**Kick-off: servo motor for packaging-line axes**

A packaging company that runs its own lines, and repairs them in its own workshop, needs a low-inertia brushless servo motor with a holding brake and an absolute encoder. It will drive belts and screws that start and stop all day, some of them vertical. Plan for 5,000 a year.

**Ratings.** 0.49 N m at stall, 1.58 N m peak, 7,000 rpm and 270 W from a 460 V drive. Rotor inertia, brake included, stays below 0.18 kg cm². The shaft carries a pulley or coupling of up to 1 kg and a belt pull of 150 N at the middle of its end. Bearings last 20,000 hours at full speed.

**Holding.** With power off, the brake holds 0.8 N m at standstill, with at most 1 degree of play. It must release at 24 V less 10 %.

**Position.** The existing drives read 128 sine and cosine periods a turn and a count of 4,096 turns. No battery.

**Mounting.** Four 5.8 mm holes on a 63 mm circle, pilot 40 j6 by 2.5 mm, IEC 60072-1 shaft end 9 x 20 mm with a 3 mm key. Neighbouring motors stand on 65 mm centres. Length with shaft and connectors is at most 205 mm, height 110 mm, mass 1.8 kg.

**Cables.** The machines' cables end in M23 plugs, 9-way for power and 17-way for signals. They arrive from the front or the rear, depending on the machine.

**Surroundings.** Up to 40 °C, dusty, IP50. Wet stations must be able to add a shaft seal later.

**Repair.** The workshop changes encoder and brake with hand tools and a small puller, without cutting or soldering a lead.

**Our side.** We are a small-motor maker. We have no needle winder, and final assembly is by hand at benches with simple fixtures.

## Design

## Torque without inertia

The belt pull acts 10 mm ahead of the flange face. With bearing centres at 11.7 and 91 mm behind it, the front bearing carries 150 × 101 / 79.3 = 191 N and the rear one 41 N. Rated power at 7,000 rpm (733 rad/s) means 0.37 N m. Torque grows with rotor diameter squared times length, inertia with the fourth power, so the inertia and length limits together fix the rotor.

| Choice | Option | At the brief's limits | Result |
|---|---|---|---|
| Rotor | 30 mm across, 33 mm long | magnets and sleeve rise from 0.09 to 0.16 kg cm², total 0.22 | too much inertia |
| | 20 mm, 73 mm long | motor grows by 22 mm to 208.5 mm | too long |
| | 24 mm, 51 mm long | 0.15 kg cm², 186.5 mm | chosen |
| Stator | one-piece ring | wire must pass a 1.3 mm slot mouth | needs a needle winder |
| | twelve separate teeth | each open all round | chosen |
| Brake | ahead of front bearing | 23 mm more overhang, 235 N on the bearing, over a quarter less life; motor must leave the machine | rejected |
| | behind rear bearing | reached from the rear | chosen |

From front to rear lie the flange, winding, rear bearing, brake, connectors and encoder, in three housings and a cover, 55 mm square.

## Twelve teeth in a hot housing

Each tooth is a stack of 141 sheets, 0.35 mm thick because eight poles at 7,000 rpm give 467 Hz. It gets 48 turns; four coils in series make a phase. At 0.38 N m/A, stall takes 1.3 A and peak 4.2 A, or 4.3 A with slight saturation. Back-EMF at full speed is 0.38 × 733 / 3 = 93 V a phase, against the supply's 266 V.

The teeth close sideways into a ring. The housing goes over it at 200 °C with 0.09 mm of shrink; about 0.03 mm is left at 120 °C, after bore tolerance and aluminium's greater expansion. Resin then fills the ends, and four cast ribs standing in it key the winding against turning.

The rotor has two rows of magnets. Twelve slots and eight poles cog every 15 degrees, so the rows are set 7.5 degrees apart. The air gap is 0.5 mm. An aramid band holds the magnets; at full speed it carries only about 3 MPa (24 N on 25.4 × 0.3 mm).

## A front bearing larger than the bore

The front bearing, a 6001, is 28 mm across and the stator bore 25 mm, so it goes in from outside. It floats under a wave spring. The rear bearing, a 6000, is clamped, so the 0.06 mm by which the warm housing outgrows the shaft is taken at the front and not at brake and encoder.

Bending is worst at the 9 mm shoulder: 150 × 10 / 71.6 = 21 MPa, low for C45 even with a sharp corner. A 30 mm seat ahead of the bearing stays empty for the later shaft seal, whose lip runs on the shaft's 12 mm land.

## A brake with a 0.1 mm gap

Six springs of 19.3 N press an armature on a lined disc. Two faces at 15.25 mm mean radius hold 116 × 2 × 0.01525 × 0.28 = 0.99 N m at poor friction, and 1.24 N m at 0.35.

A coil this small can't pull far. At 21.6 V and 120 °C it should pull 290 N across the new gap and still lift at 0.23 mm; both are estimates to be tested. Three turned spacers set the gap without shims and guide the armature. Play is 0.34 degrees in the disc's spline plus 0.15 at the spacers.

The hub must come off before the brake can. Its 0.01 mm of press gives about 56 MPa on 177 mm², so at a friction of 0.15 it takes 1.5 kN to draw. A plain splined hub would leave a puller only the fixed plate's edge to grip. A 20 mm collar behind the disc therefore has two M2.5 threads for the puller's screws, which carry 750 / 3.39 = 221 MPa each.

## Materials and processes

| Pieces | Material | Process at 5,000 a year | What it asks of the shape |
|---|---|---|---|
| Three housings, cover | aluminium A380 | die cast, turned, drilled, painted | draft, cored corners, 0.6 mm stock on seats |
| Laminations | steel M270-35A | stamped | one dimple locks sheet to sheet |
| End caps, retaining rings, bobbin | PBT-GF30 V0 | moulded | draft on walls and pegs |
| Slot liners | aramid paper | die cut, creased | four straight folds |
| Lead ducts | phenolic laminate | sawn from tube | constant section |
| Shaft | steel C45 | turned, milled, ground | diameters step down both ways from a 15 mm collar |
| Rotor sleeve; balance rings | 11SMnPb30; 6061-T6 | turned, reamed | round throughout |
| Brake body, spacers | 11SMnPb30 | turned; body also milled | pockets open to one face |
| Armature, fixed plate, disc | steel DC01 | stamped; armature's notches and disc's spline broached; the first two ground | flat |
| Brake springs | spring steel | coiled | closed ends |
| Connection board | FR4 | etched | holes for all 24 coil ends |
| Brake hub | sintered steel | pressed, sintered, bored, tapped | spline along the press axis, collar at one end |
| Brake linings | phenolic compound | moulded | plain rings |
| Bearing retainer | steel S355 | stamped, tapped | flat |
| Torque arm | stainless 301 | stamped | flat |
| Lead grommets | NBR | die cut | flat |

Encoder, connectors, bearings, magnets, springs other than the brake's, circlips, seals, screws and thermal switches are bought.

## Encoder and leads that come apart

The encoder has a 1:3 taper in the shaft end under one central screw; that angle releases without a puller. A flat spring arm stops its case from turning.

Three ducts carry the leads of phases, thermal switches and brake rearward to keyed sockets. Each connector brings its own pigtail, which plugs in from the open rear. The connectors stand 28 mm apart and swivel 180 degrees, so cables can leave to front or rear.

## Assembly and repair

1. Wind the teeth, close the ring, solder the connection board, shrink on the housing and pot.
2. Balance the rotor; clamp its rear bearing in the middle housing; guide both into the stator on a fixture, because the magnets pull.
3. Fit front bearing, wave spring and circlip.
4. Test the brake on the bench, screw it on and press in its hub.
5. Add connector housing, four tie screws, connectors, encoder and cover.

For an encoder change, four cover screws, three more screws and a plug come out. For the brake, the three lead plugs and the tie screws follow, the connector housing comes off, and the hub's circlip comes out. A puller screwed to the hub's collar draws it off, pressing on the shaft's end through a flat pad that spares the encoder's taper; with its three screws out, the brake follows. The new hub is drawn on by a nut and a tube on a class 8.8 M3 rod in the encoder's thread, which carries 1,500 / 5.03 = 298 MPa, so that none of the force passes through the bearings. On a vertical axis the load must be propped before the tie screws come out, since they alone keep the brake from turning.

## Check against the brief

- **Stall and peak torque, 270 W:** to be tested. Stall makes 3 × 1.3² × 2.6 = 13 W in the cold winding, and the released brake adds 24 × 0.56 = 13 W.
- **7,000 rpm at 460 V:** voltage suffices; to be tested under load.
- **Inertia:** met, about 0.15 of 0.18 kg cm²: magnets 0.058, sleeve 0.034, shaft 0.022, brake 0.024, the rest 0.014.
- **Belt pull and life:** met for fatigue: with the wave spring's 50 N, the front bearing's load counts as 0.56 × 191 + 2.1 × 50 = 212 N, and (5,100 / 212)³ million turns is about 33,000 h against 20,000. Grease life, and running with a 1 kg pulley, to be tested.
- **Holding torque and play:** met by calculation, 0.99 N m against 0.8 and 0.5 degrees against 1.
- **Release at 21.6 V:** to be tested.
- **Encoder signals, 4,096 turns, no battery:** met by the bought unit's 128 periods and 4,096 turns; no battery is fitted.
- **Flange, pilot, shaft end and key:** met in size: four 5.8 mm holes on 63 mm, pilot 40 × 2.5 mm, shaft end 9 × 20 mm, 3 mm key. The j6 of pilot and shaft end isn't in the model yet and must go on the drawing.
- **65 mm centres:** met, 55 mm wide with connectors to front or rear. While turning, a connector sweeps 26 mm past the side, so it is set before the neighbour is mounted.
- **Length and height:** met, 186.5 of 205 mm and 96 of 110 mm.
- **Mass:** met on estimate; the pieces add up to about 1.6 of 1.8 kg.
- **M23 plugs, front or rear:** met, 9 and 17 pins, both swivelling 180 degrees.
- **IP50, 40 °C:** to be tested.
- **Later shaft seal:** not yet met: the seat takes a 12 × 30 × 7 mm seal, but at 4.4 m/s the lip needs a hardened land, which has to be added to the shaft.
- **Encoder repair:** the exchange is met; no lead is cut. A new encoder must be aligned to the magnets, and how the workshop does that with its drives has to be worked out before release.
- **Brake repair:** to be tested. No lead is cut, and the hub has threads for a puller, but the 1.5 kN is calculated for a new hub; one that has run hot for years may sit tighter.
- **No needle winder, bench assembly:** met: teeth are wound singly, and final assembly is straight moves with a fixture for the rotor.

Weak spots, the first still open: the brake has only 0.10 to 0.16 mm of wear, by its new gap's tolerance, before it may fail to lift, so it must not be used for stopping. A power cut will still make it stop a moving vertical axis, so the wear of such stops, and the 0.8 N m after them, have to be tested with the heaviest load before release. The buyer has yet to say how many such stops a brake must outlast; if they wear off too much, its coil must grow. A burnt winding means a new stator housing, because it is potted. Bearing changes need the rotor fixture.

design.py (build123d, millimetres) builds the pieces and their assembly, and ends with product, the parts list, where each made piece names the folder of its shop programs. Its other words: bodies: what moves as one, the first standing still; joins: how the copies of a body hold; joints: a tree, each at 0 in the pose drawn; after: joints that move first; holds_by: the pair that keeps a setting, or hand, or load; stops: copies that meet at the end of a range; springs: their two ends; cables: drawn only; order: each copy with the way it comes from, and how far; show: about six seconds of the product at work; stands: false if it is held, hung or bolted down; mounted: what a wall, door or bench holds; yearly: how many are made in a year; spec: the ratings, loads, sizes and flows of such a product; drives: what moves each axis; tools: tool points with their payload. Part 1 of 2:

FILE: design.py
"""Low-inertia brushless servo motor, IEC frame 63, with holding brake and multi-turn encoder.

Round pieces are built along z, which runs rearward from the flange face; +y is up and +x is the power connector's side.
Angles are measured about z from +x.
"""
from functools import cache
from math import acos, cos, degrees, pi, radians, sin, sqrt, tan

from build123d import *


# ---- Outside
side, corner_r, cover_corner_r, pad_corner_r = 55, 4, 5, 1
stator_housing_l, middle_l, connector_housing_l, cover_l = 79, 27.5, 39, 17
flange_t, mount_pcd, mount_d = 9, 63, 5.8
pilot_d, pilot_h = 40, 2.5
relief_r, relief_end, relief_flare = 5, 50, 3  # scoops behind the mounting holes
rib_half, groove_at, groove_out, groove_depth, groove_r = 5.5, 9.8, 12.5, 3, 1
pad_y = side / 2  # milled top of the connector housing
seam, cover_edge_r = 0.3, 1.5
swivel_z, swivel_x = 127, 14
middle_z = stator_housing_l
connector_housing_z = middle_z + middle_l
cover_z = connector_housing_z + connector_housing_l
rear_z = cover_z + cover_l

# ---- Castings and their joints
stock, draft, cover_draft, core_draft, short_draft = 0.6, 0.5, 1.2, 2, 3
lead_in, edge_break, tap_lead = 0.5, 0.3, 0.2
spigot_d, spigot_l, spigot_play, socket_l, room_d, front_room_d = 52, 4.5, 0.03, 5, 48, 50
seal_cord, seal_groove_d, seal_groove_w, seal_groove_at = 1, 50.4, 1.3, 1.4
corner_far, corner_near = 23.3, 18.3
tie_at = [(corner_far, corner_near), (-corner_far, corner_near), (corner_near, -corner_far), (-corner_near, -corner_far)]
cover_screw_at = [(corner_near, corner_far), (-corner_near, corner_far), (corner_far, -corner_near), (-corner_far, -corner_near)]
m3_clear, m3_head_d, m3_head_depth, m25_clear = 3.4, 6, 3.4, 2.9
tie_l, tie_thread, cover_thread, base_thread = 90, 18, 8.8, 4.5
pocket_r, pocket_wall, pocket_tip_r, pocket_floor, pocket_draft, root_r = 27.4, 1.8, 1.4, 6, 1.3, 0.6
rear_pocket_r = spigot_d / 2 + stock + 0.4
corners = [(1, 1), (-1, 1), (-1, -1), (1, -1)]
lug_floor, shell_t, top_pocket_l, tie_pin_l, cover_lead_l = 9, 2.2, 8, 8, 2.4
way_size, way_end = (17, 12), 10  # the cored ways under the connectors, and the height where they have run out
roof_rib_w, roof_rib_y, roof_rib_l = 14.2, 20.2, 24.4  # keeps the inner threads of the connectors' bases blind

# ---- Front bearing: 6001, floating under a wave spring
front_bore, front_od, bearing_w, front_bearing_z = 12, 28, 8, 7.7
front_boss_d, front_boss_end, front_wall = 33, front_bearing_z + bearing_w, 3
shaft_seal_d, shaft_seal_end = 30, 4.7  # seat of the optional shaft seal, DIN 3760 12 x 30 x 7
front_clip_z, front_clip_t, front_groove_d, front_groove_w = 5.5, 1.2, 29.4, 1.3  # DIN 472, 28 x 1.2
wave_t, wave_id, wave_od, wave_press = 0.3, 22.4, 27.4, 0.15
wave_free, wave_gap = 2.4, front_bearing_z - front_clip_z - front_clip_t
key_rib_t, key_rib_angle = 2, 45  # four ribs round the boss stand in the potting and key the stator against turning

# ---- Stator: 12 teeth, 48 turns each, four coils in series a phase, star; 0.38 N m/A, 2.6 ohm a phase
teeth, layers, sheet_t, sheet_coat = 12, 141, 0.35, 0.01  # thin sheet for 467 Hz at full speed
tooth_angle, sheet_pitch = 360 / teeth, sheet_t + sheet_coat
stack_z, stack_l = 22.9, layers * sheet_pitch - sheet_coat
stack_mid, stack_end = stack_z + stack_l / 2, stack_z + stack_l
stator_d, stator_bore, shrink = 48, 25, 0.09  # in a bore of H6, 0.027 of the shrink at least is left at 120 C
tooth_w, shoe_w, shoe_x, yoke_x, slot_r = 3.2, 5.2, 13.4, 20.8, 0.5
tongue_r, tongue_w, tongue_h = 22.8, 1.4, 0.5
peg_r, peg_hole_d, peg_d, peg_l = 22.7, 1.3, 1.15, 3
dimple_x, dimple_size, dimple_h, pip_play = 20, (2.6, 1.8), 0.2, 0.05  # one oblong stacking dimple, at the tooth's root, where the iron widens
# Each liner wraps its coil side all round, and stands out of the stack at both ends, where it laps the end cap
liner_t, liner_lap, flap_lap, flap_play, flap_r = 0.18, 2.2, 2.5, 0.02, 0.2
liner_l = stack_l + 2 * liner_lap
cap_inner_t, cap_inner_w, cap_inner_h, cap_outer_t, cap_outer_w, cap_outer_h = 0.85, 6.2, 5.4, 1, 7.2, 7.9
cap_saddle_h, cap_saddle_r, cap_slot_w, cap_slot_at, cap_slot_from = 3, 0.8, 1.1, 1.7, 5.4
coil_x0, coil_x1, coil_gap, coil_end_h, coil_flat = shoe_x + slot_r, yoke_x - slot_r, 0.44, 5.4, 2.4
coil_pin_r, coil_pin_angle, coil_pin_d, coil_pin_out = 20, tooth_angle / 4, 0.5, 0.3
ring_id, ring_od, ring_t = 44.2, 47.6, 1.8
board_z, board_t, board_id, board_od = stack_end + cap_outer_h, 1, 26.6, 45
board_back = board_z + board_t
board_pin_hole, phase_pad_r, phase_hole, first_tooth = 0.9, 18.2, 1, 2
phase_angles = [tooth_angle * (first_tooth - k) + coil_pin_angle for k in range(3)]
# Two thermal switches in series, each across two coils, so that every phase is watched
switch_teeth, switch_l, switch_w, switch_t, switch_r = ((4, 5), (6, 7)), 12, 5.2, 2.4, 16.7
switch_angles, switch_z = [tooth_angle * sum(pair) / 2 for pair in switch_teeth], stack_end + coil_end_h
switch_lead_angle, switch_lead_r, switch_link_r, board_slot = sum(switch_angles) / 2, (17, 18.4), 15.7, (3.8, 2)
potting_end, potting_clear = stator_housing_l + spigot_l, 0.6
post_radii, post_end, post_angles, post_top_angle = (15.9, 23.4), 93, (74, 40), 36  # the potting rises in two posts round the leads and the feet of their ducts

# ---- Rotor: 8 poles in two rows
poles, magnet_rows, magnet_l, magnet_t, magnet_w = 8, 2, 25.4, 2.5, 6.8
row_skew = 7.5  # half a cogging period between the rows: 0.013 N m of cogging is left, peak to peak
sleeve_id, sleeve_od, sleeve_l, band_t = 13, 18.4, 51, 0.3
sleeve_z = stack_mid - sleeve_l / 2
# The banded rotor is balanced in two planes to G2.5 (0.9 g mm) by drilling its rings; a hole 3.5 x 3.5 on a radius of 9.3 takes off 0.85 g mm
balance_id, balance_od, balance_t = 12.98, 23, 4
sleeve_press, bearing_press, hub_press, tight, slip, rotor_lead = 0.025, 0.01, 0.01, 0.02, 0.02, 0.2
output_d, output_l, end_thread = 9, 20, 9  # IEC 60072-1 shaft end, 9 x 20
collar_d, neck_d, brake_neck_d, hub_seat_d, shaft_end_z = 15, 12.5, 9.9, 9, 128
key_w, keyway_depth, hub_keyway_depth, key_angle = 3, 1.8, 1.4, 180
output_key_l, hub_key_l, output_key_z = 14, 6, -output_l / 2
taper_d, taper_l, taper_ratio, encoder_thread = 6.5, 6, 1 / 3, 14.5
clip_t, clip_groove_w, clip_groove_depth = 1, 1.1, 0.2  # DIN 471

# ---- Lead ducts and their plugs: phases, thermal switches, brake
duct_angles = [phase_angles[1] + 120 * k for k in range(3)]
duct_r, duct_h, duct_w, duct_wall, duct_corner_r = 20.2, 3.6, 8, 0.8, 1
stator_duct_z, brake_duct_z, duct_end = 91, 105, 122
socket_size, socket_corner_r, socket_tail, nose_size, lead_plug_l = (3.8, 9.4, 9), 0.8, 2, (2.2, 7.8, 5), 6
lead_pitch, plug_codes = 2.2, (-2.4, 0, 2.4)  # each plug has its key at another place
lead_plug_z = duct_end + socket_size[2]

# ---- Rear bearing: 6000, fixed
rear_bore, rear_od, rear_bearing_z, lip_d = 10, 26, 87, 22
rear_boss_d, boss_face_r, web_t, brake_z, clamp_gap = 31, 22.5, 3, 97.5, 0.2
screw_r, boss_r, brake_boss_h, brake_boss_radii = 18, 3.1, 2.5, (14, 22.6)
brake_screw_angle, retainer_angle = duct_angles[0] + 46, duct_angles[0] + 66
retainer_d, retainer_t, retainer_lobe_r = 31, 2.5, 4.2
rear_clip_z = rear_bearing_z + bearing_w
window_radii, window_angle = (16.2, 23), 52

# ---- Brake: built and tested as a unit on the bench
# 6 x 19.3 N on two faces of 15.3 mm radius hold 1.24 N m at a friction of 0.35, and 0.99 N m at 0.28.
# At 21.6 V and 120 C the coil pulls 290 N across the new gap (0.1 within 0.03), 155 N across 0.2, and lifts until the gap has worn to 0.23.
brake_d, brake_l, brake_bore, brake_pilot_l, brake_circle_r, brake_seat_r = 45, 14, 12, 1, 19.5, 22.9
pole_d, coil_room_d, coil_room_l, lead_slot_w = 21, 33, 11, 3
channel_w, channel_corner_r, channel_play = 10.8, 2, 0.5
bobbin_wall, bobbin_l, bobbin_play, bobbin_slot_w, wrap_room = 0.8, 10.8, 0.1, 1.2, 0.4
bobbin_r, bobbin_rim_r = pole_d / 2 + bobbin_play, coil_room_d / 2 - 2 * bobbin_play
bobbin_core_r = bobbin_r + bobbin_wall + 0.15
brake_gap, armature_t, armature_bore, plate_t, plate_d, plate_bore, plate_ear_r = 0.1, 2.8, 13, 1.8, 34.2, 22, 3.7
spring_count, spring_wire, spring_od, spring_coils, spring_free, spring_pocket_d, spring_pocket_l = 6, 0.6, 3.8, 10, 15.4, 4.2, 10.5
disc_d, disc_t, lining_id, lining_t = 34, 1.5, 27, 1.5  # the lined disc is ground to its thickness within 0.015 after bonding
# Spline of 16 teeth, 30 degree flanks; with the armature's notches it leaves the held shaft 0.5 degrees of play
spline_teeth, spline_root_r, spline_tip_r, spline_flank, spline_play, spline_clear, hub_l = 16, 7.9, 8.9, 30, 0.05, 0.15, 7
hub_collar_d, hub_collar_l, puller_r, puller_angle, puller_thread = 20, 4, 7.3, 45, 2.5  # the collar passes the plate's bore and stays clear of the disc
spacer_d, spacer_bore, spacer_play, spacer_seat_d, spacer_seat_l, spacer_thread = 4.5, 2.7, 0.05, 4.6, 1.5, 6.5
guide_notch_l, head_notch_w = 6, 5
spacer_angle, spring_angles = duct_angles[0] - 35, [brake_screw_angle + s * 19 for s in (-1, 1)]
armature_z = brake_z + brake_l + brake_gap
disc_z = armature_z + armature_t + lining_t
brake_plate_z = disc_z + disc_t + lining_t
spacer_z = brake_z + brake_l - spacer_seat_l
spacer_l = brake_plate_z - spacer_z  # faced within 0.01: it sets the gap
hub_z = armature_z + armature_t + 0.8
hub_clip_z = hub_z + hub_l

# ---- Encoder and its seat
seat_web_z, seat_web_t, seat_bore, seat_window_radii, seat_windows = 125.5, 2.2, 13, (11, 22.8), ((53, 47.5), (68, 140), (35, duct_angles[2]))  # degrees wide, direction
arm_z, arm_t, arm_screw_r, arm_angle, arm_pad_d, encoder_screw_r = 131, 0.3, 20.8, 7.5, 4.8, 11.3
arm_id, arm_od, strut_w, long_leaf_x, long_leaf_w, short_leaf_w = 10, 15.4, 2, 12.5, 0.9, 0.6
arm_turn = arm_angle - degrees(acos(long_leaf_x / arm_screw_r))
encoder_d, encoder_l, encoder_pad_h, encoder_shaft_d, encoder_head_z, encoder_case_thread = 36, 27, 0.8, 9, 155, 6
encoder_z, arm_seat_r = arm_z + arm_t, 20.4
plug_z, plug_r, plug_angle, plug_size = 153, 20, 162, (3.6, 5, 9)
earth_r, earth_angle, earth_boss_h, earth_z = 17.5, -45, 2.8, seat_web_z + seat_web_t + 0.3
lug_t, lug_l, lug_barrel_d, lock_id, lock_od, lock_t = 0.6, 9, 2.6, 3.2, 6, 0.4

# ---- Leads and their grommets
lead_d, thin_lead_d, harness_d, grommet_t, grommet_squeeze, grommet_opening = 1.4, 1, 2.4, 3, 0.1, (11.2, 6.2)
# A pigtail's lead bows out behind its plug, with slack for plugging and for the swivel. Each bow: radius, angle and z of its crest;
# radius and angle at which it runs forward again; its place in the grommet, rearward and toward +x from the swivel
phase_bows = [((20.5, 58, 156), (19, 72), (0, 2.2)), ((19, 58, 157), (19, 77), (-0.8, 0.6)), ((22.5, 46, 159), (22.5, 58), (3.4, -1.6))]
brake_bows = [((23, 22, 148.5), (20.5, 58), (-3, 1.2)), ((18.5, 38, 143), (19, 56), (-3.8, -0.4))]
switch_bows = [((19.5, 128, 145.5), (22.5, 119), (-3.6, 1.8)), ((19, 150, 141), (19.5, 122), (-2.2, -1.8))]
earth_bow, earth_rise, harness_bow = ((22.5, 31, 141.5), (22, 54), (0.8, -2.2)), (22, 17, 141), ((22, 124, 144), (21, 129), (0, 0.7))
brake_round_from, neck_spread = -60, 0.6  # in the elbow's neck the leads lie as their contacts do, so much closer

# ---- M23 connectors, built upright on the pad with the barrel along +x
base_w, base_ear_t, base_h, base_screw_pitch, base_scoop_r = 25.7, 2.2, 10.5, 19.8, 3.1
neck_h, neck_r, track_r, tab_w = 14, 12.2, 10.9, 5
barrel_y, elbow_r, elbow_l, heel, crest_r, crest_rise, crest_tilt, heel_r = 26.5, 12.4, 21.5, 13.5, 10.5, 3.4, 1.2, 8
skirt_r, skirt_h, grip_at, grip_size, grip_h, grip_flat = 13.6, 10.5, 10, (5.6, 10), 0.7, 2.4
upright_r, gable_r, gable_half, gable_h, crest_end_r = 12.7, 12, 12.5, 12, 1.2
elbow_rib_r, elbow_ribs = 0.35, ((-30, 9), (0, 3), (30, -2))  # degrees above the barrel's middle, and where each rib ends
barrel_end, thread_d, thread_from, thread_turns, nose_d = 39.5, 23, 26, 9, 21.8
wire_hole_d, swivel_d, swivel_groove_d, swivel_floor, swivel_play = 12.5, 18, 15.6, 3, 0.1
swivel_seal_y, snap_y, snap_wire, base_seal_d, small_cord = 11, 6, 0.8, 20, 1.5
barrel_shank_d, barrel_shank_l, barrel_bore, insert_from, insert_l, contact_l = 21.5, 8, 19, 15, 14, 23
power_contact_at = [(5.2 * cos(radians(a)), 5.2 * sin(radians(a))) for a in (-18, -66, -114, -162)]  # A, B, C, D
brake_contact_at = [(5.6 * cos(radians(a)), 5.6 * sin(radians(a))) for a in (25, 68, 112, 155)] + [(0, 0.8)]  # E to L
signal_contact_at = [(r * cos(radians(360 * k / n + 90)), r * sin(radians(360 * k / n + 90))) for r, n in ((6.2, 11), (3, 6)) for k in range(n)]

UP = (Align.CENTER, Align.CENTER, Align.MIN)
CUT = Mode.SUBTRACT
TAP_DRILL, PITCH = {2.5: 2.05, 3: 2.5}, {2.5: 0.45, 3: 0.5}
DRILL_ANGLE = 140


# ---- Shared sketches and features
def polar(r, angle):
    return r * cos(radians(angle)), r * sin(radians(angle))


def three(angle, r=screw_r):
    """Three places, evenly spaced on a circle."""
    return [polar(r, angle + 120 * k) for k in range(3)]


def two(angle, r):
    """Two places, opposite each other."""
    return [polar(r, angle + 180 * k) for k in range(2)]


def slope(length, angle=core_draft):
    return length * tan(radians(angle))


def half_section(*points, plane=Plane.XZ):
    """A closed outline of (radius, z) points, to revolve."""
    with BuildSketch(plane) as outline:
        Polygon(*points, align=None)
    return outline.sketch


def drill_depth(d, thread):
    return thread + 2 * PITCH[d]


def drill_point(d):
    return d / 2 / tan(radians(DRILL_ANGLE / 2))


def tapped_hole(d, thread):
    """The room of a blind tapped hole, from z = 0 downward."""
    core, depth = TAP_DRILL[d], drill_depth(d, thread)
    with BuildPart() as hole:
        revolve(half_section((0, 0), (d / 2 + tap_lead, 0), (d / 2, -tap_lead), (d / 2, -thread), (core / 2, -thread), (core / 2, -depth), (0, -depth - drill_point(core))), Axis.Z)
    return hole.part


def keyway(length, z, shaft_d):
    """The room of a round-ended keyway on the +x side of a shaft, with its middle at z."""
    with BuildPart() as room:
        with BuildSketch(Plane.YZ.offset(shaft_d / 2 - keyway_depth)):
            with Locations((0, z)):
                SlotOverall(length, key_w - tight, rotation=90)
        extrude(amount=key_w)
    return room.part


def keyed_bore(d):
    with BuildSketch() as bore:
        Circle(d / 2)
        Rectangle(d / 2 + hub_keyway_depth, key_w + slip, align=(Align.MIN, Align.CENTER))
    return bore.sketch


def kidney(radii, angle, at):
    """A window between two radii, so many degrees wide, round the direction at."""
    with BuildSketch() as window:
        Circle(radii[1])
        Circle(radii[0], mode=CUT)
        Polygon((0, 0), polar(side, at - angle / 2), polar(side, at + angle / 2), align=None, mode=Mode.INTERSECT)
        fillet(window.vertices(), 2)
    return window.sketch


def circles(builder, *levels):
    """The round edges that lie at these places along z."""
    return builder.edges().filter_by(GeomType.CIRCLE).filter_by(lambda edge: any(abs(edge.arc_center.Z - z) < 0.01 for z in levels))


def corner_pockets(inner_r, signs, start, end, taper=pocket_draft):
    """Cored voids between the round wall and the square wall, from the face at z = start to a floor at z = end."""
    reach = side / 2 - pocket_wall
    with BuildPart() as pockets:
        with BuildSketch(Plane.XY.offset(start)) as outline:
            with Locations([(sx * (reach + 1) / 2, sy * (reach + 1) / 2) for sx, sy in signs]):
                Rectangle(reach - 1, reach - 1)
            Circle(inner_r, mode=CUT)
            fillet(outline.vertices(), pocket_tip_r)
        extrude(amount=end - start, taper=taper)
        fillet(pockets.edges().filter_by_position(Axis.Z, end - 0.01, end + 0.01), root_r)
    return pockets.part


def spigot_stock(z):
    """Section of a cast spigot on the face at z."""
    r, end = spigot_d / 2 + stock, z + spigot_l + stock
    return half_section((0, z), (r + slope(spigot_l), z), (r, end), (0, end))


def spigot_cut(z):
    """What the lathe takes from a rear face at z: it leaves the spigot, its seal groove and its lead-in."""
    r, end, groove = (spigot_d - spigot_play) / 2, z + spigot_l, z + seal_groove_at
    return half_section((side, z), (r, z), (r, groove), (seal_groove_d / 2, groove), (seal_groove_d / 2, groove + seal_groove_w), (r, groove + seal_groove_w),
                        (r, end - lead_in), (r - lead_in, end), (0, end), (0, end + 2), (side, end + 2))


def socket_core(room_r, depth):
    """Points of the core that forms a socket and the room behind it, out to that depth."""
    r = spigot_d / 2 - stock
    return [(0, -stock), (r + slope(socket_l) / 2, -stock), (r - slope(socket_l) / 2, socket_l - stock), (room_r, socket_l - stock), (room_r - slope(depth - socket_l), depth)]


def socket_cut():
    """What the lathe takes from a front face at z = 0: it leaves the socket with a lead-in for the seal."""
    r = spigot_d / 2
    return half_section((0, -2), (side, -2), (side, 0), (r + 0.3, 0), (r, 0.8), (r, socket_l), (0, socket_l))


# ---- Housings
def ribbed_outline():
    half = side / 2
    with BuildSketch() as outline:
        RectangleRounded(side, side, corner_r)
        for flip in (1, -1):
            with PolarLocations(0, 4):
                Polygon((half, flip * rib_half), (half - groove_depth, flip * groove_at), (half, flip * groove_out), align=None, mode=CUT)
        fillet([v for v in outline.vertices() if min(abs(v.X), abs(v.Y)) < groove_out + 1], groove_r)
    return outline.sketch


def relief_outline():
    """The four scoops: an arc round each mounting hole that opens a little toward both sides."""
    c = mount_pcd / 2 / sqrt(2)
    low = (c + relief_r * sin(radians(relief_flare)), c - relief_r * cos(radians(relief_flare)))
    out = (side, low[1] - slope(side - low[0], relief_flare))
    low = (c - relief_r * sin(radians(relief_flare)), low[1])
    with BuildSketch() as scoop:
        with BuildLine():
            ThreePointArc(low, (c - relief_r / sqrt(2), c - relief_r / sqrt(2)), low[::-1])
            Polyline(low, out, (side, side), out[::-1], low[::-1])
        make_face()
    with BuildSketch() as scoops:
        with PolarLocations(0, 4):
            add(scoop.sketch)
    return scoops.sketch


@cache
def stator_room():
    """The cast room of the stator, and the ring-shaped pocket round the bearing boss with its four ribs."""
    end, seat_z, depth = stator_housing_l + spigot_l + stock, stack_z - ring_t, front_boss_end - front_wall
    bore_r, boss_r_ = stator_d / 2 - stock, front_boss_d / 2
    room_r = bore_r - slope(end - seat_z, 0.8)
    with BuildPart() as room:
        revolve(half_section((0, end), (bore_r, end), (room_r, seat_z), (room_r - slope(seat_z - front_wall, 1), front_wall),
                             (boss_r_ + slope(depth, 3), front_wall), (boss_r_, front_boss_end), (0, front_boss_end)), Axis.Z)
        fillet(circles(room, front_wall), 1.5)
        with BuildSketch(Plane.XY.offset(front_boss_end)):
            with PolarLocations(stator_d / 2, 4, key_rib_angle):
                Rectangle(stator_d - front_od, key_rib_t)
        extrude(amount=-depth - 1, taper=-pocket_draft, mode=CUT)
    return room.part


@cache
def cast_stator_housing():
    seal_r, front_r = shaft_seal_d / 2 - stock, front_od / 2 - stock
    with BuildPart() as casting:
        with BuildSketch(Plane.XY.offset(-stock)):
            RectangleRounded(side, side, corner_r)
        extrude(amount=stock + flange_t)
        extrude(Plane.XY.offset(flange_t) * ribbed_outline(), stator_housing_l - flange_t - seam)
        extrude(Plane.XY.offset(stator_housing_l - seam) * ribbed_outline(), seam + stock, taper=45)
        extrude(Plane.XY.offset(flange_t) * relief_outline(), relief_end - flange_t, mode=CUT)
        revolve(spigot_stock(stator_housing_l), Axis.Z)
        revolve(half_section((0, 0), (pilot_d / 2 + stock + slope(pilot_h), 0), (pilot_d / 2 + stock, -pilot_h - stock), (0, -pilot_h - stock)), Axis.Z)
        add(stator_room(), mode=CUT)
        revolve(half_section((0, -pilot_h - stock), (seal_r + 0.2, -pilot_h - stock), (seal_r - 0.2, shaft_seal_end - stock), (front_r + 0.3, shaft_seal_end - stock),
                             (front_r - 0.3, front_boss_end), (0, front_boss_end)), Axis.Z, mode=CUT)
        # Cored leads of the mounting holes, and cores that lighten the four lugs
        with Locations((0, 0, -stock)), PolarLocations(mount_pcd / 2, 4, 45):
            Cone(mount_d / 2 - 0.2, mount_d / 2 - 0.7, flange_t + stock, align=UP, mode=CUT)
        add(corner_pockets(rear_pocket_r, corners, stator_housing_l + stock, relief_end + lug_floor), mode=CUT)
    return casting.part


def make_stator_housing():
    end, seat_z, pilot_r = stator_housing_l + spigot_l, stack_z - ring_t, pilot_d / 2
    with BuildPart() as housing:
        add(cast_stator_housing())
        # Flange face and pilot
        revolve(half_section((side, 0), (pilot_r, 0), (pilot_r, lead_in - pilot_h), (pilot_r - lead_in, -pilot_h), (0, -pilot_h), (0, -pilot_h - 2), (side, -pilot_h - 2)), Axis.Z, mode=CUT)
        revolve(spigot_cut(stator_housing_l), Axis.Z, mode=CUT)
        # Seal seat, circlip groove and bearing seat
        seal_r, seat_r, groove_r_ = shaft_seal_d / 2, front_od / 2, front_groove_d / 2
        revolve(half_section((0, -pilot_h), (seal_r + lead_in, -pilot_h), (seal_r, lead_in - pilot_h), (seal_r, shaft_seal_end), (seat_r + 0.3, shaft_seal_end), (seat_r, shaft_seal_end + 0.3),
                             (seat_r, front_clip_z), (groove_r_, front_clip_z), (groove_r_, front_clip_z + front_groove_w), (seat_r, front_clip_z + front_groove_w),
                             (seat_r, front_boss_end), (0, front_boss_end)), Axis.Z, mode=CUT)
        # Stator bore
        revolve(half_section((0, end), (stator_d / 2 + lead_in, end), (stator_d / 2, end - lead_in), (stator_d / 2, seat_z), (0, seat_z)), Axis.Z, mode=CUT)
        with PolarLocations(mount_pcd / 2, 4, 45):
            Cylinder(mount_d / 2, flange_t, align=UP, mode=CUT)
        with Locations([(x, y, relief_end) for x, y in tie_at]):
            Cylinder(1.5, lug_floor, align=UP, mode=CUT)
    return housing.part


@cache
def cast_middle_housing():
    end, seat = middle_l + spigot_l + stock, brake_z - middle_z
    web, boss = seat - web_t, rear_bearing_z + clamp_gap - middle_z - stock
    lip, rear_r = rear_bearing_z + bearing_w - middle_z - stock, room_d / 2 - slope(end - seat)
    with BuildPart() as casting:
        with BuildSketch(Plane.XY.offset(-stock)):
            RectangleRounded(side, side, corner_r)
        extrude(amount=stock + middle_l - seam, taper=draft)
        extrude(casting.faces().sort_by(Axis.Z)[-1], seam + stock, taper=45)
        revolve(spigot_stock(middle_l), Axis.Z)
        revolve(half_section(*socket_core(front_room_d / 2, web), (0, web)), Axis.Z, mode=CUT)
        revolve(half_section((0, end), (room_d / 2, end), (rear_r, seat + stock), (0, seat + stock)), Axis.Z, mode=CUT)
        fillet(circles(casting, web, seat + stock), root_r)
        # Bearing boss with three lobes for the retainer's screws, and three lower ones for the brake's
        with BuildSketch(Plane.XY.offset(web)):
            with PolarLocations(screw_r - 1.5, 3, retainer_angle):
                SlotCenterToCenter(3, 2 * (boss_r + slope(web - boss)))
        extrude(amount=boss - web, taper=core_draft)
        for k in range(3):
            extrude(Plane.XY.offset(web) * kidney(brake_boss_radii, 1.6 * (retainer_angle - brake_screw_angle), brake_screw_angle + 6 + 120 * k), -brake_boss_h, taper=short_draft)
        with Locations((0, 0, boss)):
            Cone(rear_boss_d / 2, rear_boss_d / 2 + slope(web - boss), web - boss, align=UP)
        with Locations([(x, y, seat + stock - m3_head_depth) for x, y in three(retainer_angle)]):  # cored leads of the counterbores
            Cone(m3_head_d / 2 - 0.6, m3_head_d / 2 - 0.3, m3_head_depth, align=UP, mode=CUT)
        revolve(half_section((0, boss), (rear_od / 2 - stock + 0.2, boss), (rear_od / 2 - stock - 0.2, lip), (lip_d / 2 - stock, lip), (lip_d / 2 - stock - 0.2, seat + stock), (0, seat + stock)), Axis.Z, mode=CUT)
        # Windows for the lead ducts
        for angle in duct_angles:
            extrude(Plane.XY.offset(web) * kidney(window_radii, window_angle, angle), web_t + stock, taper=3, mode=CUT)
        add(corner_pockets(rear_pocket_r, corners, middle_l + stock, pocket_floor), mode=CUT)
    return casting.part


def make_middle_housing():
    seat, boss, lip = brake_z - middle_z, rear_bearing_z + clamp_gap - middle_z, rear_bearing_z + bearing_w - middle_z
    with BuildPart() as housing:
        add(cast_middle_housing())
        revolve(socket_cut(), Axis.Z, mode=CUT)
        revolve(spigot_cut(middle_l), Axis.Z, mode=CUT)
        # Face of the boss, bearing seat, lip and brake seat
        revolve(half_section((0, socket_l), (boss_face_r, socket_l), (boss_face_r, boss), (rear_od / 2 + lead_in, boss), (rear_od / 2, boss + lead_in), (rear_od / 2, lip), (lip_d / 2, lip),
                             (lip_d / 2, seat - 0.3), (lip_d / 2 + 0.3, seat), (brake_seat_r, seat), (brake_seat_r, seat + 2), (0, seat + 2)), Axis.Z, mode=CUT)
        with Locations([(x, y, seat) for x, y in three(retainer_angle)]):
            CounterBoreHole(m3_clear / 2, m3_head_d / 2, m3_head_depth, seat - boss)
        with Locations([(x, y, seat) for x, y in three(brake_screw_angle, brake_circle_r)]):
            CounterSinkHole(1.25, 1.25 + tap_lead, web_t + brake_boss_h, 90)
        with Locations(tie_at):
            Cylinder(m3_clear / 2, pocket_floor + 1, align=UP, mode=CUT)
    return housing.part


def base_screw_at():
    """(x, z) of the eight screws of the two connector bases."""
    return [(sx * swivel_x + a * base_screw_pitch / 2, swivel_z + b * base_screw_pitch / 2) for sx in (1, -1) for a in (1, -1) for b in (1, -1)]


def lead_ways():
    """The two tapered ways for the leads, from the cast top of the connector housing into its room."""
    with BuildPart() as ways:
        with BuildSketch(Plane.ZX.offset(pad_y + stock)):
            with Locations([(swivel_z - connector_housing_z, s * swivel_x) for s in (1, -1)]):
                SlotOverall(*way_size)
        extrude(amount=way_end - pad_y - stock, taper=core_draft)
    return ways.part


@cache
def cast_connector_housing():
    length, end, web = connector_housing_l, connector_housing_l + spigot_l + stock, seat_web_z - connector_housing_z
    top = pad_y + stock
    with BuildSketch() as outline:
        with Locations((0, (top - side / 2) / 2)):
            Rectangle(side, top + side / 2)
        fillet(outline.vertices().group_by(Axis.Y)[0], corner_r)
        fillet(outline.vertices().group_by(Axis.Y)[-1], pad_corner_r + stock / 2)
    with BuildPart() as casting:
        extrude(Plane.XY.offset(length + stock) * outline.sketch, seam - length - stock, taper=draft)
        extrude(casting.faces().sort_by(Axis.Z)[0], seam + stock, taper=45)
        revolve(spigot_stock(length), Axis.Z)
        revolve(half_section(*socket_core(front_room_d / 2, web), (0, web)), Axis.Z, mode=CUT)
        revolve(half_section((0, end), (room_d / 2, end), (room_d / 2 - slope(end - web - seat_web_t, 1.5), web + seat_web_t), (seat_bore / 2 + 0.2, web + seat_web_t), (seat_bore / 2, web), (0, web)), Axis.Z, mode=CUT)
        fillet(circles(casting, web, web + seat_web_t).filter_by(lambda edge: edge.radius > seat_bore), root_r)
        # Bosses for the torque arm and the earth screw
        with BuildSketch(Plane.XY.offset(web + seat_web_t)):
            with PolarLocations(arm_screw_r + 1, 2, arm_angle):
                SlotCenterToCenter(2, 2 * boss_r)
        extrude(amount=arm_z - seat_web_z - seat_web_t + stock, taper=3)
        for z, r, height in ((web, boss_r, -earth_boss_h), (web + seat_web_t, m3_head_d / 2 - 0.1, earth_z + stock - seat_web_z - seat_web_t)):
            with BuildSketch(Plane.XY.offset(z)):
                with Locations(polar(earth_r, earth_angle)):
                    Circle(r)
            extrude(amount=height, taper=5)
        for window in seat_windows:
            extrude(Plane.XY.offset(web) * kidney(seat_window_radii, *window), seat_web_t, taper=3, mode=CUT)
        # Rib under the connectors' inner screws, drawn both ways from the web
        with BuildSketch(Plane.XY.offset(web + seat_web_t)) as rib:
            with Locations((0, roof_rib_y)):
                Rectangle(roof_rib_w, spigot_d / 2 - roof_rib_y, align=(Align.CENTER, Align.MIN))
            fillet(rib.vertices().group_by(Axis.Y)[0], 1.5)
        for way in (1, -1):
            extrude(rib.sketch, swivel_z + way * roof_rib_l / 2 - seat_web_z - seat_web_t, taper=core_draft)
        # The lower corners are cored deep; the upper ones as far as the connectors' screws, and by short pins along their screws
        add(corner_pockets(pocket_r, corners[2:], -stock, length - pocket_floor), mode=CUT)
        add(corner_pockets(pocket_r, corners[:2], -stock, top_pocket_l, short_draft), mode=CUT)
        with Locations([(x, y, top_pocket_l) for x, y in tie_at[:2]]):
            Cone(m3_clear / 2 - 0.1, m3_clear / 2 - 0.35, tie_pin_l, align=UP, mode=CUT)
        with Locations([(x, y, length + stock - m3_head_depth - tie_pin_l) for x, y in tie_at[:2]]):
            Cone(m3_clear / 2 - 0.35, m3_clear / 2 - 0.1, tie_pin_l, align=UP, mode=CUT)
        with Locations([(x, y, length - cover_lead_l) for x, y in cover_screw_at[:2]]):
            Cone(m3_clear / 2 + 0.1, m3_clear / 2 + 0.3, cover_lead_l + stock, align=UP, mode=CUT)
        with Locations([(x, y, length + stock - m3_head_depth) for x, y in tie_at]):
            Cone(m3_head_d / 2 - 0.6, m3_head_d / 2 - 0.3, m3_head_depth, align=UP, mode=CUT)
        add(lead_ways(), mode=CUT)
    return casting.part


def make_connector_housing():
    length, top = connector_housing_l, Plane.ZX.offset(pad_y)
    with BuildPart() as housing:
        add(cast_connector_housing())
        revolve(socket_cut(), Axis.Z, mode=CUT)
        revolve(spigot_cut(length), Axis.Z, mode=CUT)
        split(bisect_by=top, keep=Keep.BOTTOM)
        with Locations([(x, y, length) for x, y in tie_at]):
            CounterBoreHole(m3_clear / 2, m3_head_d / 2, m3_head_depth, length)
        with Locations([(x, y, length) for x, y in cover_screw_at]):
            add(tapped_hole(3, cover_thread), mode=CUT)
        # Spot faces and threads for the torque arm and the earth lug
        with Locations((0, 0, arm_z - connector_housing_z)):
            with PolarLocations(arm_seat_r, 2, arm_angle):
                Cylinder(m3_head_d / 2, 2, align=UP, mode=CUT)
            with Locations(arm_screw_at):
                CounterSinkHole(1.25, 1.25 + tap_lead, arm_z - seat_web_z, 90)
        with Locations((*polar(earth_r, earth_angle), earth_z - connector_housing_z)):
            Cylinder(m3_head_d / 2, 2, align=UP, mode=CUT)
            CounterSinkHole(1.5, 1.5 + tap_lead, earth_z - seat_web_z + earth_boss_h, 90)
        # Blind threads of the connectors' bases
        with Locations(top):
            with Locations([(z - connector_housing_z, x) for x, z in base_screw_at()]):
                add(tapped_hole(2.5, base_thread), mode=CUT)
    return housing.part


@cache
def cast_rear_cover():
    floor = cover_l - shell_t
    with BuildPart() as casting:
        with BuildSketch(Plane.XY.offset(-stock)):
            RectangleRounded(side, side, cover_corner_r)
        extrude(amount=stock + cover_l, taper=cover_draft)
        fillet(casting.faces().sort_by(Axis.Z)[-1].edges(), cover_edge_r)
        revolve(half_section(*socket_core(front_room_d / 2, floor), (0, floor)), Axis.Z, mode=CUT)
        fillet(circles(casting, floor), 1.5)
        add(corner_pockets(pocket_r, corners, -stock, cover_l - pocket_floor + 1), mode=CUT)
    return casting.part


def make_rear_cover():
    with BuildPart() as cover:
        add(cast_rear_cover())
        revolve(socket_cut(), Axis.Z, mode=CUT)
        with Locations(cover_screw_at):
            Cylinder(m3_clear / 2, cover_l, align=UP, mode=CUT)
    return cover.part


# ---- Stator. A tooth points along -x from its yoke.
def tooth_corners():
    """Corners of a tooth, counter-clockwise from the shoe: the -y side has the groove, the +y side the tongue."""
    half, outer = tooth_angle / 2, (stator_d + shrink) / 2
    tip_x = sqrt(stator_bore ** 2 - shoe_w ** 2) / 2

    def flank(s):
        along, across = polar(1, s * half), polar(1, s * half + 90)
        joint = [(r * along[0] + h * across[0], r * along[1] + h * across[1]) for r, h in ((tongue_r - tongue_w / 2, 0), (tongue_r, tongue_h), (tongue_r + tongue_w / 2, 0), (outer, 0))]
        return [(tip_x, s * shoe_w / 2), (shoe_x, s * shoe_w / 2), (shoe_x, s * tooth_w / 2), (yoke_x, s * tooth_w / 2), (yoke_x, s * slope(yoke_x, half)), *joint]
    return flank(-1), flank(1)[::-1]


def tooth_outline():
    lower, upper = tooth_corners()
    with BuildSketch() as outline:
        with BuildLine():
            Polyline(*lower)
            ThreePointArc(lower[-1], ((stator_d + shrink) / 2, 0), upper[0])
            Polyline(*upper)
            ThreePointArc(upper[-1], (stator_bore / 2, 0), lower[0])
        make_face()
        fillet([v for v in outline.vertices() if abs(abs(v.Y) - tooth_w / 2) < 0.01], slot_r)
        with Locations((peg_r, 0)):
            Circle(peg_hole_d / 2, mode=CUT)
    return outline.sketch


def make_tooth_lamination():
    with BuildPart() as lamination:
        extrude(tooth_outline(), sheet_t)
        with Locations((dimple_x, 0, sheet_t)):
            Box(*dimple_size, dimple_h, align=UP)
        with Locations((dimple_x, 0)):
            Box(*dimple_size, dimple_h, align=UP, mode=CUT)
    return lamination.part


def make_end_lamination():
    """Closes a stack: its slot takes the last dimple."""
    with BuildPart() as lamination:
        extrude(tooth_outline(), sheet_t)
        with Locations((dimple_x, 0)):
            Box(*dimple_size, sheet_t, align=UP, mode=CUT)
    return lamination.part


def liner_path():
    """Corners of the liner's outer face, from the edge of the inner flap round the tooth's side to the edge of the outer flap, and each fold's inner radius."""
    half, flank = tooth_angle / 2, tooth_w / 2
    inner, outer = [lambda x, gap=gap: (x, slope(x, half) - gap / cos(radians(half))) for gap in (liner_t + 2 * flap_play, flap_play)]
    return ([inner(coil_x0 + flap_lap), inner(shoe_x), (shoe_x, flank), (yoke_x, flank), outer(yoke_x), outer(coil_x0)],
            [flap_r, slot_r - liner_t, slot_r - liner_t, flap_r])


def make_slot_liner():
    """Drawn as it lies after winding, when the flaps have been folded over the coil along their creases: they part it from the next phase."""
    corners, radii = liner_path()
    outside = [Vector(corner) for corner in corners]
    normals = [(b - a).normalized().rotate(Axis.Z, 90) for a, b in zip(outside, outside[1:])]
    inside = [corner + (m + n) * liner_t / (1 + m.dot(n)) for corner, m, n in zip(outside, [normals[0], *normals], [*normals, normals[-1]])]
    with BuildPart() as liner:
        with BuildSketch():
            with BuildLine():
                FilletPolyline(*outside, radius=[r + liner_t for r in radii])
                FilletPolyline(*inside, radius=radii)
                for end in (0, -1):
                    Line(outside[end], inside[end])
            make_face()
        extrude(amount=liner_l / 2, both=True)
    return liner.part


def cap_walls():
    """(middle, thickness, width, height) of the end cap's two walls, which stand behind the liners' legs."""
    return [(shoe_x - cap_inner_t / 2, cap_inner_t, cap_inner_w, cap_inner_h), (yoke_x + cap_outer_t / 2, cap_outer_t, cap_outer_w, cap_outer_h)]


def make_end_cap():
    with BuildPart() as cap:
        with BuildSketch(Plane.YZ.offset(shoe_x - cap_inner_t / 2)) as saddle:
            Rectangle(tooth_w, cap_saddle_h, align=(Align.CENTER, Align.MIN))
            fillet(saddle.vertices().group_by(Axis.Y)[-1], cap_saddle_r)
        extrude(amount=yoke_x - shoe_x + cap_inner_t)
        for x, thickness, width, height in cap_walls():
            with BuildSketch():
                with Locations((x, 0)):
                    Rectangle(thickness, width)
            extrude(amount=height, taper=0.6)
        with Locations([(yoke_x, s * cap_slot_at, cap_slot_from) for s in (1, -1)]):  # wire slots
            Box(4 * cap_outer_t, cap_slot_w, cap_outer_h, align=UP, mode=CUT)
        with Locations((dimple_x, 0, pip_play - dimple_h)):  # pip that sits in the dimple
            Box(*[v - 2 * pip_play for v in dimple_size], dimple_h, align=UP)
    return cap.part


def coil_outside(x0, x1):
    """The outer shape of a winding between two places along its tooth, the stack's middle at z = 0."""
    with BuildPart() as outside:
        for x in (x0, x1):
            width = 2 * (slope(x, tooth_angle / 2) - coil_gap)
            with BuildSketch(Plane.YZ.offset(x)):
                RectangleRounded(width, stack_l + 2 * coil_end_h, (width - coil_flat) / 2)
        loft(ruled=True)
    return outside.part


def coil_ends():
    with BuildPart() as ends:
        with Locations([(*polar(coil_pin_r, s * coil_pin_angle), stack_l / 2 + cap_saddle_h) for s in (1, -1)]):
            Cylinder(coil_pin_d / 2, cap_outer_h - cap_saddle_h + board_t + coil_pin_out, align=UP)
    return ends.part


def make_coil():
    """One tooth's winding with its two ends, the stack's middle at z = 0."""
    with BuildPart() as coil:
        add(coil_outside(coil_x0, coil_x1))
        with BuildSketch(Plane.YZ):
            RectangleRounded(tooth_w + 2 * liner_t, stack_l + 2 * cap_saddle_h, cap_saddle_r)
        extrude(amount=stator_d, mode=CUT)
        add(coil_ends())
    return coil.part


def make_retaining_ring():
    with BuildPart() as ring:
        with BuildSketch():
            Circle(ring_od / 2)
            Circle(ring_id / 2, mode=CUT)
        extrude(amount=ring_t)
        with Locations((0, 0, -peg_l)), PolarLocations(peg_r, teeth):
            Cone(peg_d / 2 - 0.05, peg_d / 2, peg_l, align=UP)
    return ring.part


def coil_pins():
    """Angles of each coil's start and end, clockwise from the first phase's terminal."""
    return [(tooth_angle * (first_tooth - k) + coil_pin_angle, tooth_angle * (first_tooth - k) - coil_pin_angle) for k in range(teeth)]


def make_connection_board():
    with BuildPart() as board:
        with BuildSketch():
            Circle(board_od / 2)
            Circle(board_id / 2, mode=CUT)
            with Locations([polar(coil_pin_r, a) for pair in coil_pins() for a in pair]):
                Circle(board_pin_hole / 2, mode=CUT)
            with Locations([polar(phase_pad_r, a) for a in phase_angles]):
                Circle(phase_hole / 2, mode=CUT)
            with PolarLocations(sum(switch_lead_r) / 2, 1, switch_lead_angle):
                SlotOverall(*board_slot, mode=CUT)
        extrude(amount=board_t)
    return board.part


def make_thermal_switch():
    with BuildPart() as switch:
        with Locations((switch_r, 0)):
            Box(switch_w, switch_l, switch_t, align=UP)
        fillet(switch.edges().filter_by(Axis.Y), 0.6)
    return switch.part


def lead_point(r, angle, z, out=0.0, turn=0.0, back=1.0):
    """A point of a lead and its heading: so much outward, round the axis and rearward."""
    return Vector(*polar(r, angle), z), (Vector(polar(out, angle)) + Vector(polar(turn, angle + 90)) + Vector(0, 0, back)).normalized()


def in_duct(angle, place, z, back=1.0):
    """A point of the lead that lies so many places beside the middle of a duct."""
    return Vector(*polar(duct_r, angle), z) + Vector(polar(place * lead_pitch, angle + 90)), Vector(0, 0, back)


def switch_terminal(k, r, leaving=1):
    """A point on the end by which thermal switch k faces the other."""
    angle, side_ = switch_angles[k], 1 - 2 * k
    across = Vector(polar(side_, angle + 90))
    return Vector(*polar(sqrt(r ** 2 - (switch_l / 2) ** 2), angle), switch_z + switch_t / 2) + across * switch_l / 2, across * leaving


def s_bend(start, end):
    """Two equal arcs between two points of one heading."""
    chord = (end[0] - start[0]).normalized()
    return [start, ((start[0] + end[0]) / 2, 2 * chord.dot(start[1]) * chord - start[1]), end]


def potted_leads():
    """The three phase leads and the switches' two leads as far as their ducts, and the link between the switches."""
    return ([s_bend(lead_point(phase_pad_r, angle, board_back), in_duct(duct_angles[0], 1 - k, stator_duct_z)) for k, angle in enumerate(phase_angles)],
            [[switch_terminal(k, r), lead_point(r, switch_lead_angle, board_back), in_duct(duct_angles[1], 2 * k - 1, stator_duct_z)] for k, r in enumerate(switch_lead_r)],
            [switch_terminal(0, switch_link_r), switch_terminal(1, switch_link_r, -1)])


def lead_room(points, d):
    with BuildPart() as room:
        with BuildLine():
            for (a, leaving), (b, arriving) in zip(points, points[1:]):
                reach = 0.37 * (b - a).length
                Bezier(a, a + leaving * reach, b - arriving * reach, b)
        with BuildSketch(Plane(points[0][0], z_dir=points[0][1])):
            Circle(d / 2 + 0.1)
        sweep()
    return room.part


def make_potting():
    """Drawn in round the coils' ends, the board, the switches and the slots' mouths under vacuum, in the housing, round a mandrel of the bore's size."""
    bore_r, seat_z, half = stator_bore / 2, stack_z - ring_t, tooth_angle / 2
    phases, switches, link = potted_leads()
    with BuildPart() as wound_tooth:
        add(coil_outside(shoe_x, yoke_x))
        add(coil_ends())
        for x, thickness, width, height in cap_walls():
            with Locations((x - (x < shoe_x) * thickness / 2, 0)):
                Box(thickness * (1 + (x < shoe_x)), width, stack_l + 2 * height)
    with BuildPart() as potting:
        Cylinder(stator_d / 2, seat_z, align=UP)
        add(stator_room(), mode=Mode.INTERSECT)
        with Locations((0, 0, seat_z)):
            Cylinder(stator_d / 2, potting_end - seat_z, align=UP)
        for angle, width in zip(duct_angles, post_angles):
            loft([Plane.XY.offset(z) * kidney(post_radii, span, angle) for z, span in ((potting_end, width), (post_end, post_top_angle))], ruled=True)
        Cylinder(front_od / 2 + potting_clear, front_boss_end + potting_clear, align=UP, mode=CUT)
        Cylinder(bore_r, potting_end, align=UP, mode=CUT)
        # Rooms of the stack, the liners, the wound teeth and the rings
        with BuildSketch(Plane.XY.offset(stack_z)):
            Circle(stator_d)
            RegularPolygon(shoe_x, teeth, major_radius=False, rotation=half, mode=CUT)
            with PolarLocations(shoe_x, teeth):
                Rectangle(shoe_w, shoe_w)
        extrude(amount=stack_l, mode=CUT)
        with BuildSketch(Plane.XY.offset(stack_z - liner_lap)):
            RegularPolygon(yoke_x, teeth, major_radius=False, rotation=half)
            RegularPolygon(shoe_x, teeth, major_radius=False, rotation=half, mode=CUT)
        extrude(amount=liner_l, mode=CUT)
        with Locations((0, 0, stack_mid)), PolarLocations(0, teeth):
            add(wound_tooth.part, mode=CUT)
        with Locations((0, 0, seat_z)):
            add(make_tube(ring_id, stator_d + 1, stack_l + 2 * ring_t), mode=CUT)
        # Rooms of the board, the switches, the ducts and the leads
        with Locations((0, 0, board_z)):
            add(make_tube(board_id, board_od, board_t), mode=CUT)
        for angle in switch_angles:
            with Locations((0, 0, switch_z)), PolarLocations(switch_r, 1, angle):
                Box(switch_w, switch_l, board_z - switch_z, align=UP, mode=CUT)
        for angle in duct_angles[:2]:
            with BuildSketch(Plane.XY.offset(stator_duct_z)):
                with PolarLocations(duct_r, 1, angle):
                    RectangleRounded(duct_h, duct_w, duct_corner_r)
            extrude(amount=post_end - stator_duct_z, mode=CUT)
        for leads, d in ((phases, lead_d), ([*switches, link], thin_lead_d)):
            for points in leads:
                add(lead_room([(place + heading * out, heading) for (place, heading), out in zip(points, [-0.2, *[0] * (len(points) - 2), 0.2])], d), mode=CUT)
    return potting.part


# ---- Lead ducts, built along z with x pointing away from the motor's axis
def make_duct(start):
    """Carries its leads past bearing, brake and the middle housing's web, and holds their socket where a finger reaches it from the rear."""
    with BuildPart() as duct:
        with BuildSketch():
            RectangleRounded(duct_h, duct_w, duct_corner_r)
            RectangleRounded(duct_h - 2 * duct_wall, duct_w - 2 * duct_wall, duct_corner_r - duct_wall, mode=CUT)
        extrude(amount=duct_end - start)
    return duct.part


def make_stator_duct():
    return make_duct(stator_duct_z)


def make_brake_duct():
    return make_duct(brake_duct_z)


def make_lead_plug(code, oversize=0.0):
    """Its nose points to -z."""
    with BuildPart() as plug:
        with BuildSketch():
            RectangleRounded(*socket_size[:2], socket_corner_r)
        extrude(amount=lead_plug_l)
        with BuildSketch():
            Rectangle(nose_size[0] + oversize, nose_size[1] + oversize)
            with Locations((nose_size[0] / 2, code)):  # key
                Rectangle(0.7, 1)
        extrude(amount=-nose_size[2])
    return plug.part


def make_lead_socket(code):
    """Its tail sits in the duct's end."""
    with BuildPart() as socket:
        with BuildSketch():
            RectangleRounded(*socket_size[:2], socket_corner_r)
        extrude(amount=socket_size[2])
        with BuildSketch():
            RectangleRounded(duct_h - 2 * duct_wall - 2 * slip, duct_w - 2 * duct_wall - 2 * slip, edge_break)
        extrude(amount=-socket_tail)
        with Locations((0, 0, socket_size[2])):
            add(make_lead_plug(code, -tight), mode=CUT)
    return socket.part


# ---- Rotor
def shaft_steps():
    """(diameter, from z, to z) of the shaft, front to rear."""
    seat = (sleeve_z - balance_t, sleeve_z + sleeve_l + balance_t)
    return [(output_d, -output_l, 0), (front_bore + bearing_press, 0, front_boss_end), (collar_d, front_boss_end, seat[0]), (sleeve_id + sleeve_press, *seat),
            (neck_d, seat[1], rear_bearing_z), (rear_bore + bearing_press, rear_bearing_z, rear_clip_z + 3), (brake_neck_d, rear_clip_z + 3, hub_z), (hub_seat_d + hub_press, hub_z, shaft_end_z)]


def shaft_keyways():
    """(length, middle, shaft diameter) of the two keyways."""
    return [(output_key_l, output_key_z, output_d), (hub_key_l, hub_z + hub_l / 2, hub_seat_d)]


def make_shaft():
    with BuildPart() as shaft:
        for d, start, end in shaft_steps():
            with Locations((0, 0, start)):
                Cylinder(d / 2, end - start, align=UP)
        for z, size in ((-output_l, lead_in), (0, lead_in), (sleeve_z + sleeve_l + balance_t, rotor_lead), (shaft_end_z, edge_break)):
            chamfer(shaft.edges().filter_by_position(Axis.Z, z - 0.01, z + 0.01).sort_by(SortBy.RADIUS)[-1], size)
        for d, z in ((rear_bore, rear_clip_z), (hub_seat_d, hub_clip_z)):
            revolve(half_section((d / 2 - clip_groove_depth, z), (d, z), (d, z + clip_groove_w), (d / 2 - clip_groove_depth, z + clip_groove_w)), Axis.Z, mode=CUT)
        for length, z, d in shaft_keyways():
            add(keyway(length, z, d), mode=CUT)
        with Locations(Location((0, 0, -output_l), (180, 0, 0))):
            add(tapped_hole(3, end_thread), mode=CUT)
        # Taper 1:3 and thread for the encoder
        with Locations((0, 0, shaft_end_z)):
            add(tapped_hole(3, encoder_thread), mode=CUT)
        with Locations((0, 0, shaft_end_z - taper_l)):
            Cone((taper_d - taper_l * taper_ratio) / 2, taper_d / 2, taper_l, align=UP, mode=CUT)
    return shaft.part


def make_key(length):
    with BuildPart() as key:
        with BuildSketch(Plane.YZ):
            SlotOverall(length, key_w, rotation=90)
        extrude(amount=key_w)
    return key.part


def chamfered_tube(inner_d, outer_d, length):
    with BuildPart() as tube:
        add(make_tube(inner_d, outer_d, length))
        chamfer(tube.edges().filter_by(GeomType.CIRCLE), edge_break)
    return tube.part


def make_rotor_sleeve():
    """Round throughout, so that it runs in balance; its press fit carries the torque."""
    return chamfered_tube(sleeve_id, sleeve_od, sleeve_l)


def make_balance_ring():
    return chamfered_tube(balance_id, balance_od, balance_t)


def make_magnet():
    with BuildPart() as magnet:
        with BuildSketch():
            Circle(sleeve_od / 2 + magnet_t)
            Circle(sleeve_od / 2 + slip, mode=CUT)
            Rectangle(sleeve_od, magnet_w, align=(Align.MIN, Align.CENTER), mode=Mode.INTERSECT)
        extrude(amount=magnet_l)
    return magnet.part


def make_tube(inner_d, outer_d, length):
    with BuildPart() as tube:
        with BuildSketch():
            Circle(outer_d / 2)
            Circle(inner_d / 2, mode=CUT)
        extrude(amount=length)
    return tube.part


def make_rotor_band():
    return make_tube(sleeve_od + 2 * magnet_t, sleeve_od + 2 * (magnet_t + band_t), magnet_rows * magnet_l)


def bearing_split(bore, od):
    return bore + 0.32 * (od - bore)


def make_inner_ring(bore, od):
    with BuildPart() as ring:
        add(make_tube(bore, bearing_split(bore, od), bearing_w))
        chamfer(ring.edges().filter_by(GeomType.CIRCLE).group_by(SortBy.RADIUS)[0], 0.3)
    return ring.part

def make_outer_ring(bore, od):
    """With its seals, which lie back from the faces."""
    split_r, land_r = bearing_split(bore, od) / 2 + 0.05, od / 2 - 2.4
    with BuildPart() as ring:
        revolve(half_section((split_r, 0.3), (land_r, 0.3), (land_r, 0), (od / 2 - 0.3, 0), (od / 2, 0.3), (od / 2, bearing_w - 0.3), (od / 2 - 0.3, bearing_w),
                             (land_r, bearing_w), (land_r, bearing_w - 0.3), (split_r, bearing_w - 0.3)), Axis.Z)
    return ring.part


def make_wave_spring():
    height, waves, steps = wave_gap + 2 * wave_press, 3, 12
    with BuildPart() as wave:
        for k in range(steps + 1):
            lift = (height - wave_t) * (1 - cos(radians(360 * k / steps))) / 2
            with BuildSketch(Plane.XZ.rotated((0, 0, 360 / waves * k / steps))):
                with Locations((wave_id / 2, lift)):
                    Rectangle((wave_od - wave_id) / 2, wave_t, align=Align.MIN)
        loft(ruled=True)
    with BuildPart() as spring:
        with PolarLocations(0, waves):
            add(wave.part)
    return spring.part


def make_bore_circlip():
    r = front_groove_d / 2
    with BuildPart() as clip:
        with BuildSketch():
            Circle(r)
            with Locations((0, 0.5)):
                Circle(r - 2.6, mode=CUT)
            with Locations([polar(r - 2.7, 90 + s * 21) for s in (1, -1)]):
                Circle(2.2)
                Circle(1, mode=CUT)
            Rectangle(4.4, r + 1, align=(Align.CENTER, Align.MIN), mode=CUT)
        extrude(amount=front_clip_t)
    return clip.part


def make_shaft_circlip(d):
    r = d / 2 - clip_groove_depth
    with BuildPart() as clip:
        with BuildSketch():
            with Locations((0, -0.35)):
                Circle(r + 1.45)
            with Locations([(s * 1.9, r + 1.2) for s in (1, -1)]):
                Circle(1.5)
                Circle(0.6, mode=CUT)
            Circle(r, mode=CUT)
            Rectangle(1, 2 * r, align=(Align.CENTER, Align.MIN), mode=CUT)
        extrude(amount=clip_t)
    return clip.part


def eared_ring(d, ear_r, circle_r=screw_r):
    """A disc with three round ears on a screw circle, the first on +x."""
    with BuildSketch() as outline:
        Circle(d / 2)
        with PolarLocations(circle_r, 3):
            Circle(ear_r)
        fillet([v for v in outline.vertices() if abs(Vector(v).length - d / 2) < 0.01], 2.5)
    return outline.sketch


def make_bearing_retainer():
    with BuildPart() as retainer:
        extrude(eared_ring(retainer_d, retainer_lobe_r), retainer_t)
        Hole(lip_d / 2)
        with Locations([(*xy, retainer_t) for xy in three(0)]):
            CounterSinkHole(1.5, 1.5 + tap_lead, retainer_t, 90)
    return retainer.part


# ---- Brake
def channel_floors():
    """(direction, radius of the floor) of the three channels: the stator's ducts pass two, and the brake's own is bonded in the third."""
    floor = duct_r - duct_h / 2
    return list(zip(duct_angles, (floor - channel_play, floor - channel_play, floor)))


def channel(angle, floor):
    with BuildSketch() as notch:
        with PolarLocations(floor + channel_w / 2, 1, angle):
            RectangleRounded(channel_w, channel_w, channel_corner_r)
    return notch.sketch


def make_brake_body():
    with BuildPart() as body:
        pilot_r = (lip_d - 2 * slip) / 2
        revolve(half_section((brake_bore / 2, -brake_pilot_l), (pilot_r - 0.3, -brake_pilot_l), (pilot_r, 0.3 - brake_pilot_l), (pilot_r, 0), (brake_d / 2 - 0.3, 0), (brake_d / 2, 0.3),
                             (brake_d / 2, brake_l - 0.3), (brake_d / 2 - 0.3, brake_l), (brake_bore / 2, brake_l)), Axis.Z)
        with Locations((0, 0, brake_l - coil_room_l)):
            add(make_tube(pole_d, coil_room_d, coil_room_l), mode=CUT)
            with PolarLocations(coil_room_d / 2 + 1, 1, duct_angles[2]):
                Box(4, lead_slot_w, coil_room_l, align=UP, mode=CUT)
        for place in channel_floors():
            extrude(channel(*place), brake_l, mode=CUT)
        with Locations((0, 0, brake_l)):
            with PolarLocations(brake_circle_r, 3, brake_screw_angle):
                Hole(m25_clear / 2)
            with Locations(spring_at):
                Hole(spring_pocket_d / 2, spring_pocket_l)
        with Locations((0, 0, brake_l - spacer_seat_l)), PolarLocations(brake_circle_r, 3, spacer_angle):
            Cylinder(spacer_seat_d / 2, spacer_seat_l, align=UP, mode=CUT)
            add(tapped_hole(2.5, spacer_thread), mode=CUT)
    return body.part


def winding_corners(outer_r):
    near, far = [bobbin_wall + slope(bobbin_rim_r - r, 1.5) for r in (bobbin_core_r, outer_r)]
    return [(outer_r, far), (bobbin_core_r, near), (bobbin_core_r, bobbin_l - near), (outer_r, bobbin_l - far)]


def make_brake_bobbin():
    with BuildPart() as bobbin:
        revolve(half_section((bobbin_r, 0), (bobbin_rim_r, 0), *winding_corners(bobbin_rim_r), (bobbin_rim_r, bobbin_l), (bobbin_r + slope(bobbin_l, 0.7), bobbin_l)), Axis.Z)
        with Locations((-bobbin_core_r - 0.3, 0)):  # slot for the winding's start
            Box(bobbin_rim_r, bobbin_slot_w, 2 * bobbin_wall, align=(Align.MAX, Align.CENTER, Align.MIN), mode=CUT)
    return bobbin.part


def make_brake_coil():
    """20 layers of 41 turns, with room for tape under the bobbin's rim."""
    with BuildPart() as coil:
        revolve(half_section(*winding_corners(bobbin_rim_r - wrap_room)), Axis.Z)
    return coil.part


def make_brake_spring():
    return make_tube(spring_od - 2 * spring_wire, spring_od, spring_pocket_l + brake_gap)


def guide_notches(width):
    """The three notches that slide on the spacers, the first on +x."""
    with BuildSketch() as notches:
        with PolarLocations(brake_circle_r + guide_notch_l / 2, 3):
            SlotCenterToCenter(guide_notch_l, width)
    return notches.sketch


def armature_outline(guide_w):
    """With notches for the spacers, the heads of the brake's screws and the ducts."""
    with BuildSketch() as outline:
        Circle(brake_d / 2)
        add(guide_notches(guide_w), mode=CUT)
        add(guide_notches(head_notch_w), rotation=brake_screw_angle - spacer_angle, mode=CUT)
        for angle in duct_angles:
            add(channel(angle - spacer_angle, channel_floors()[0][1]), mode=CUT)
        fillet([v for v in outline.vertices() if abs(Vector(v).length - brake_d / 2) < 0.01], 1)
    return outline.sketch


def make_armature():
    with BuildPart() as armature:
        extrude(armature_outline(spacer_d - 2 * edge_break), armature_t)
        extrude(guide_notches(spacer_d + spacer_play), armature_t, mode=CUT)
        Hole(armature_bore / 2)
    return armature.part


def make_brake_plate():
    with BuildPart() as plate:
        extrude(eared_ring(plate_d, plate_ear_r, brake_circle_r), plate_t)
        Hole(plate_bore / 2)
        with PolarLocations(brake_circle_r, 3):
            Hole(m25_clear / 2)
    return plate.part


def make_brake_spacer():
    return make_tube(spacer_bore, spacer_d, spacer_l)
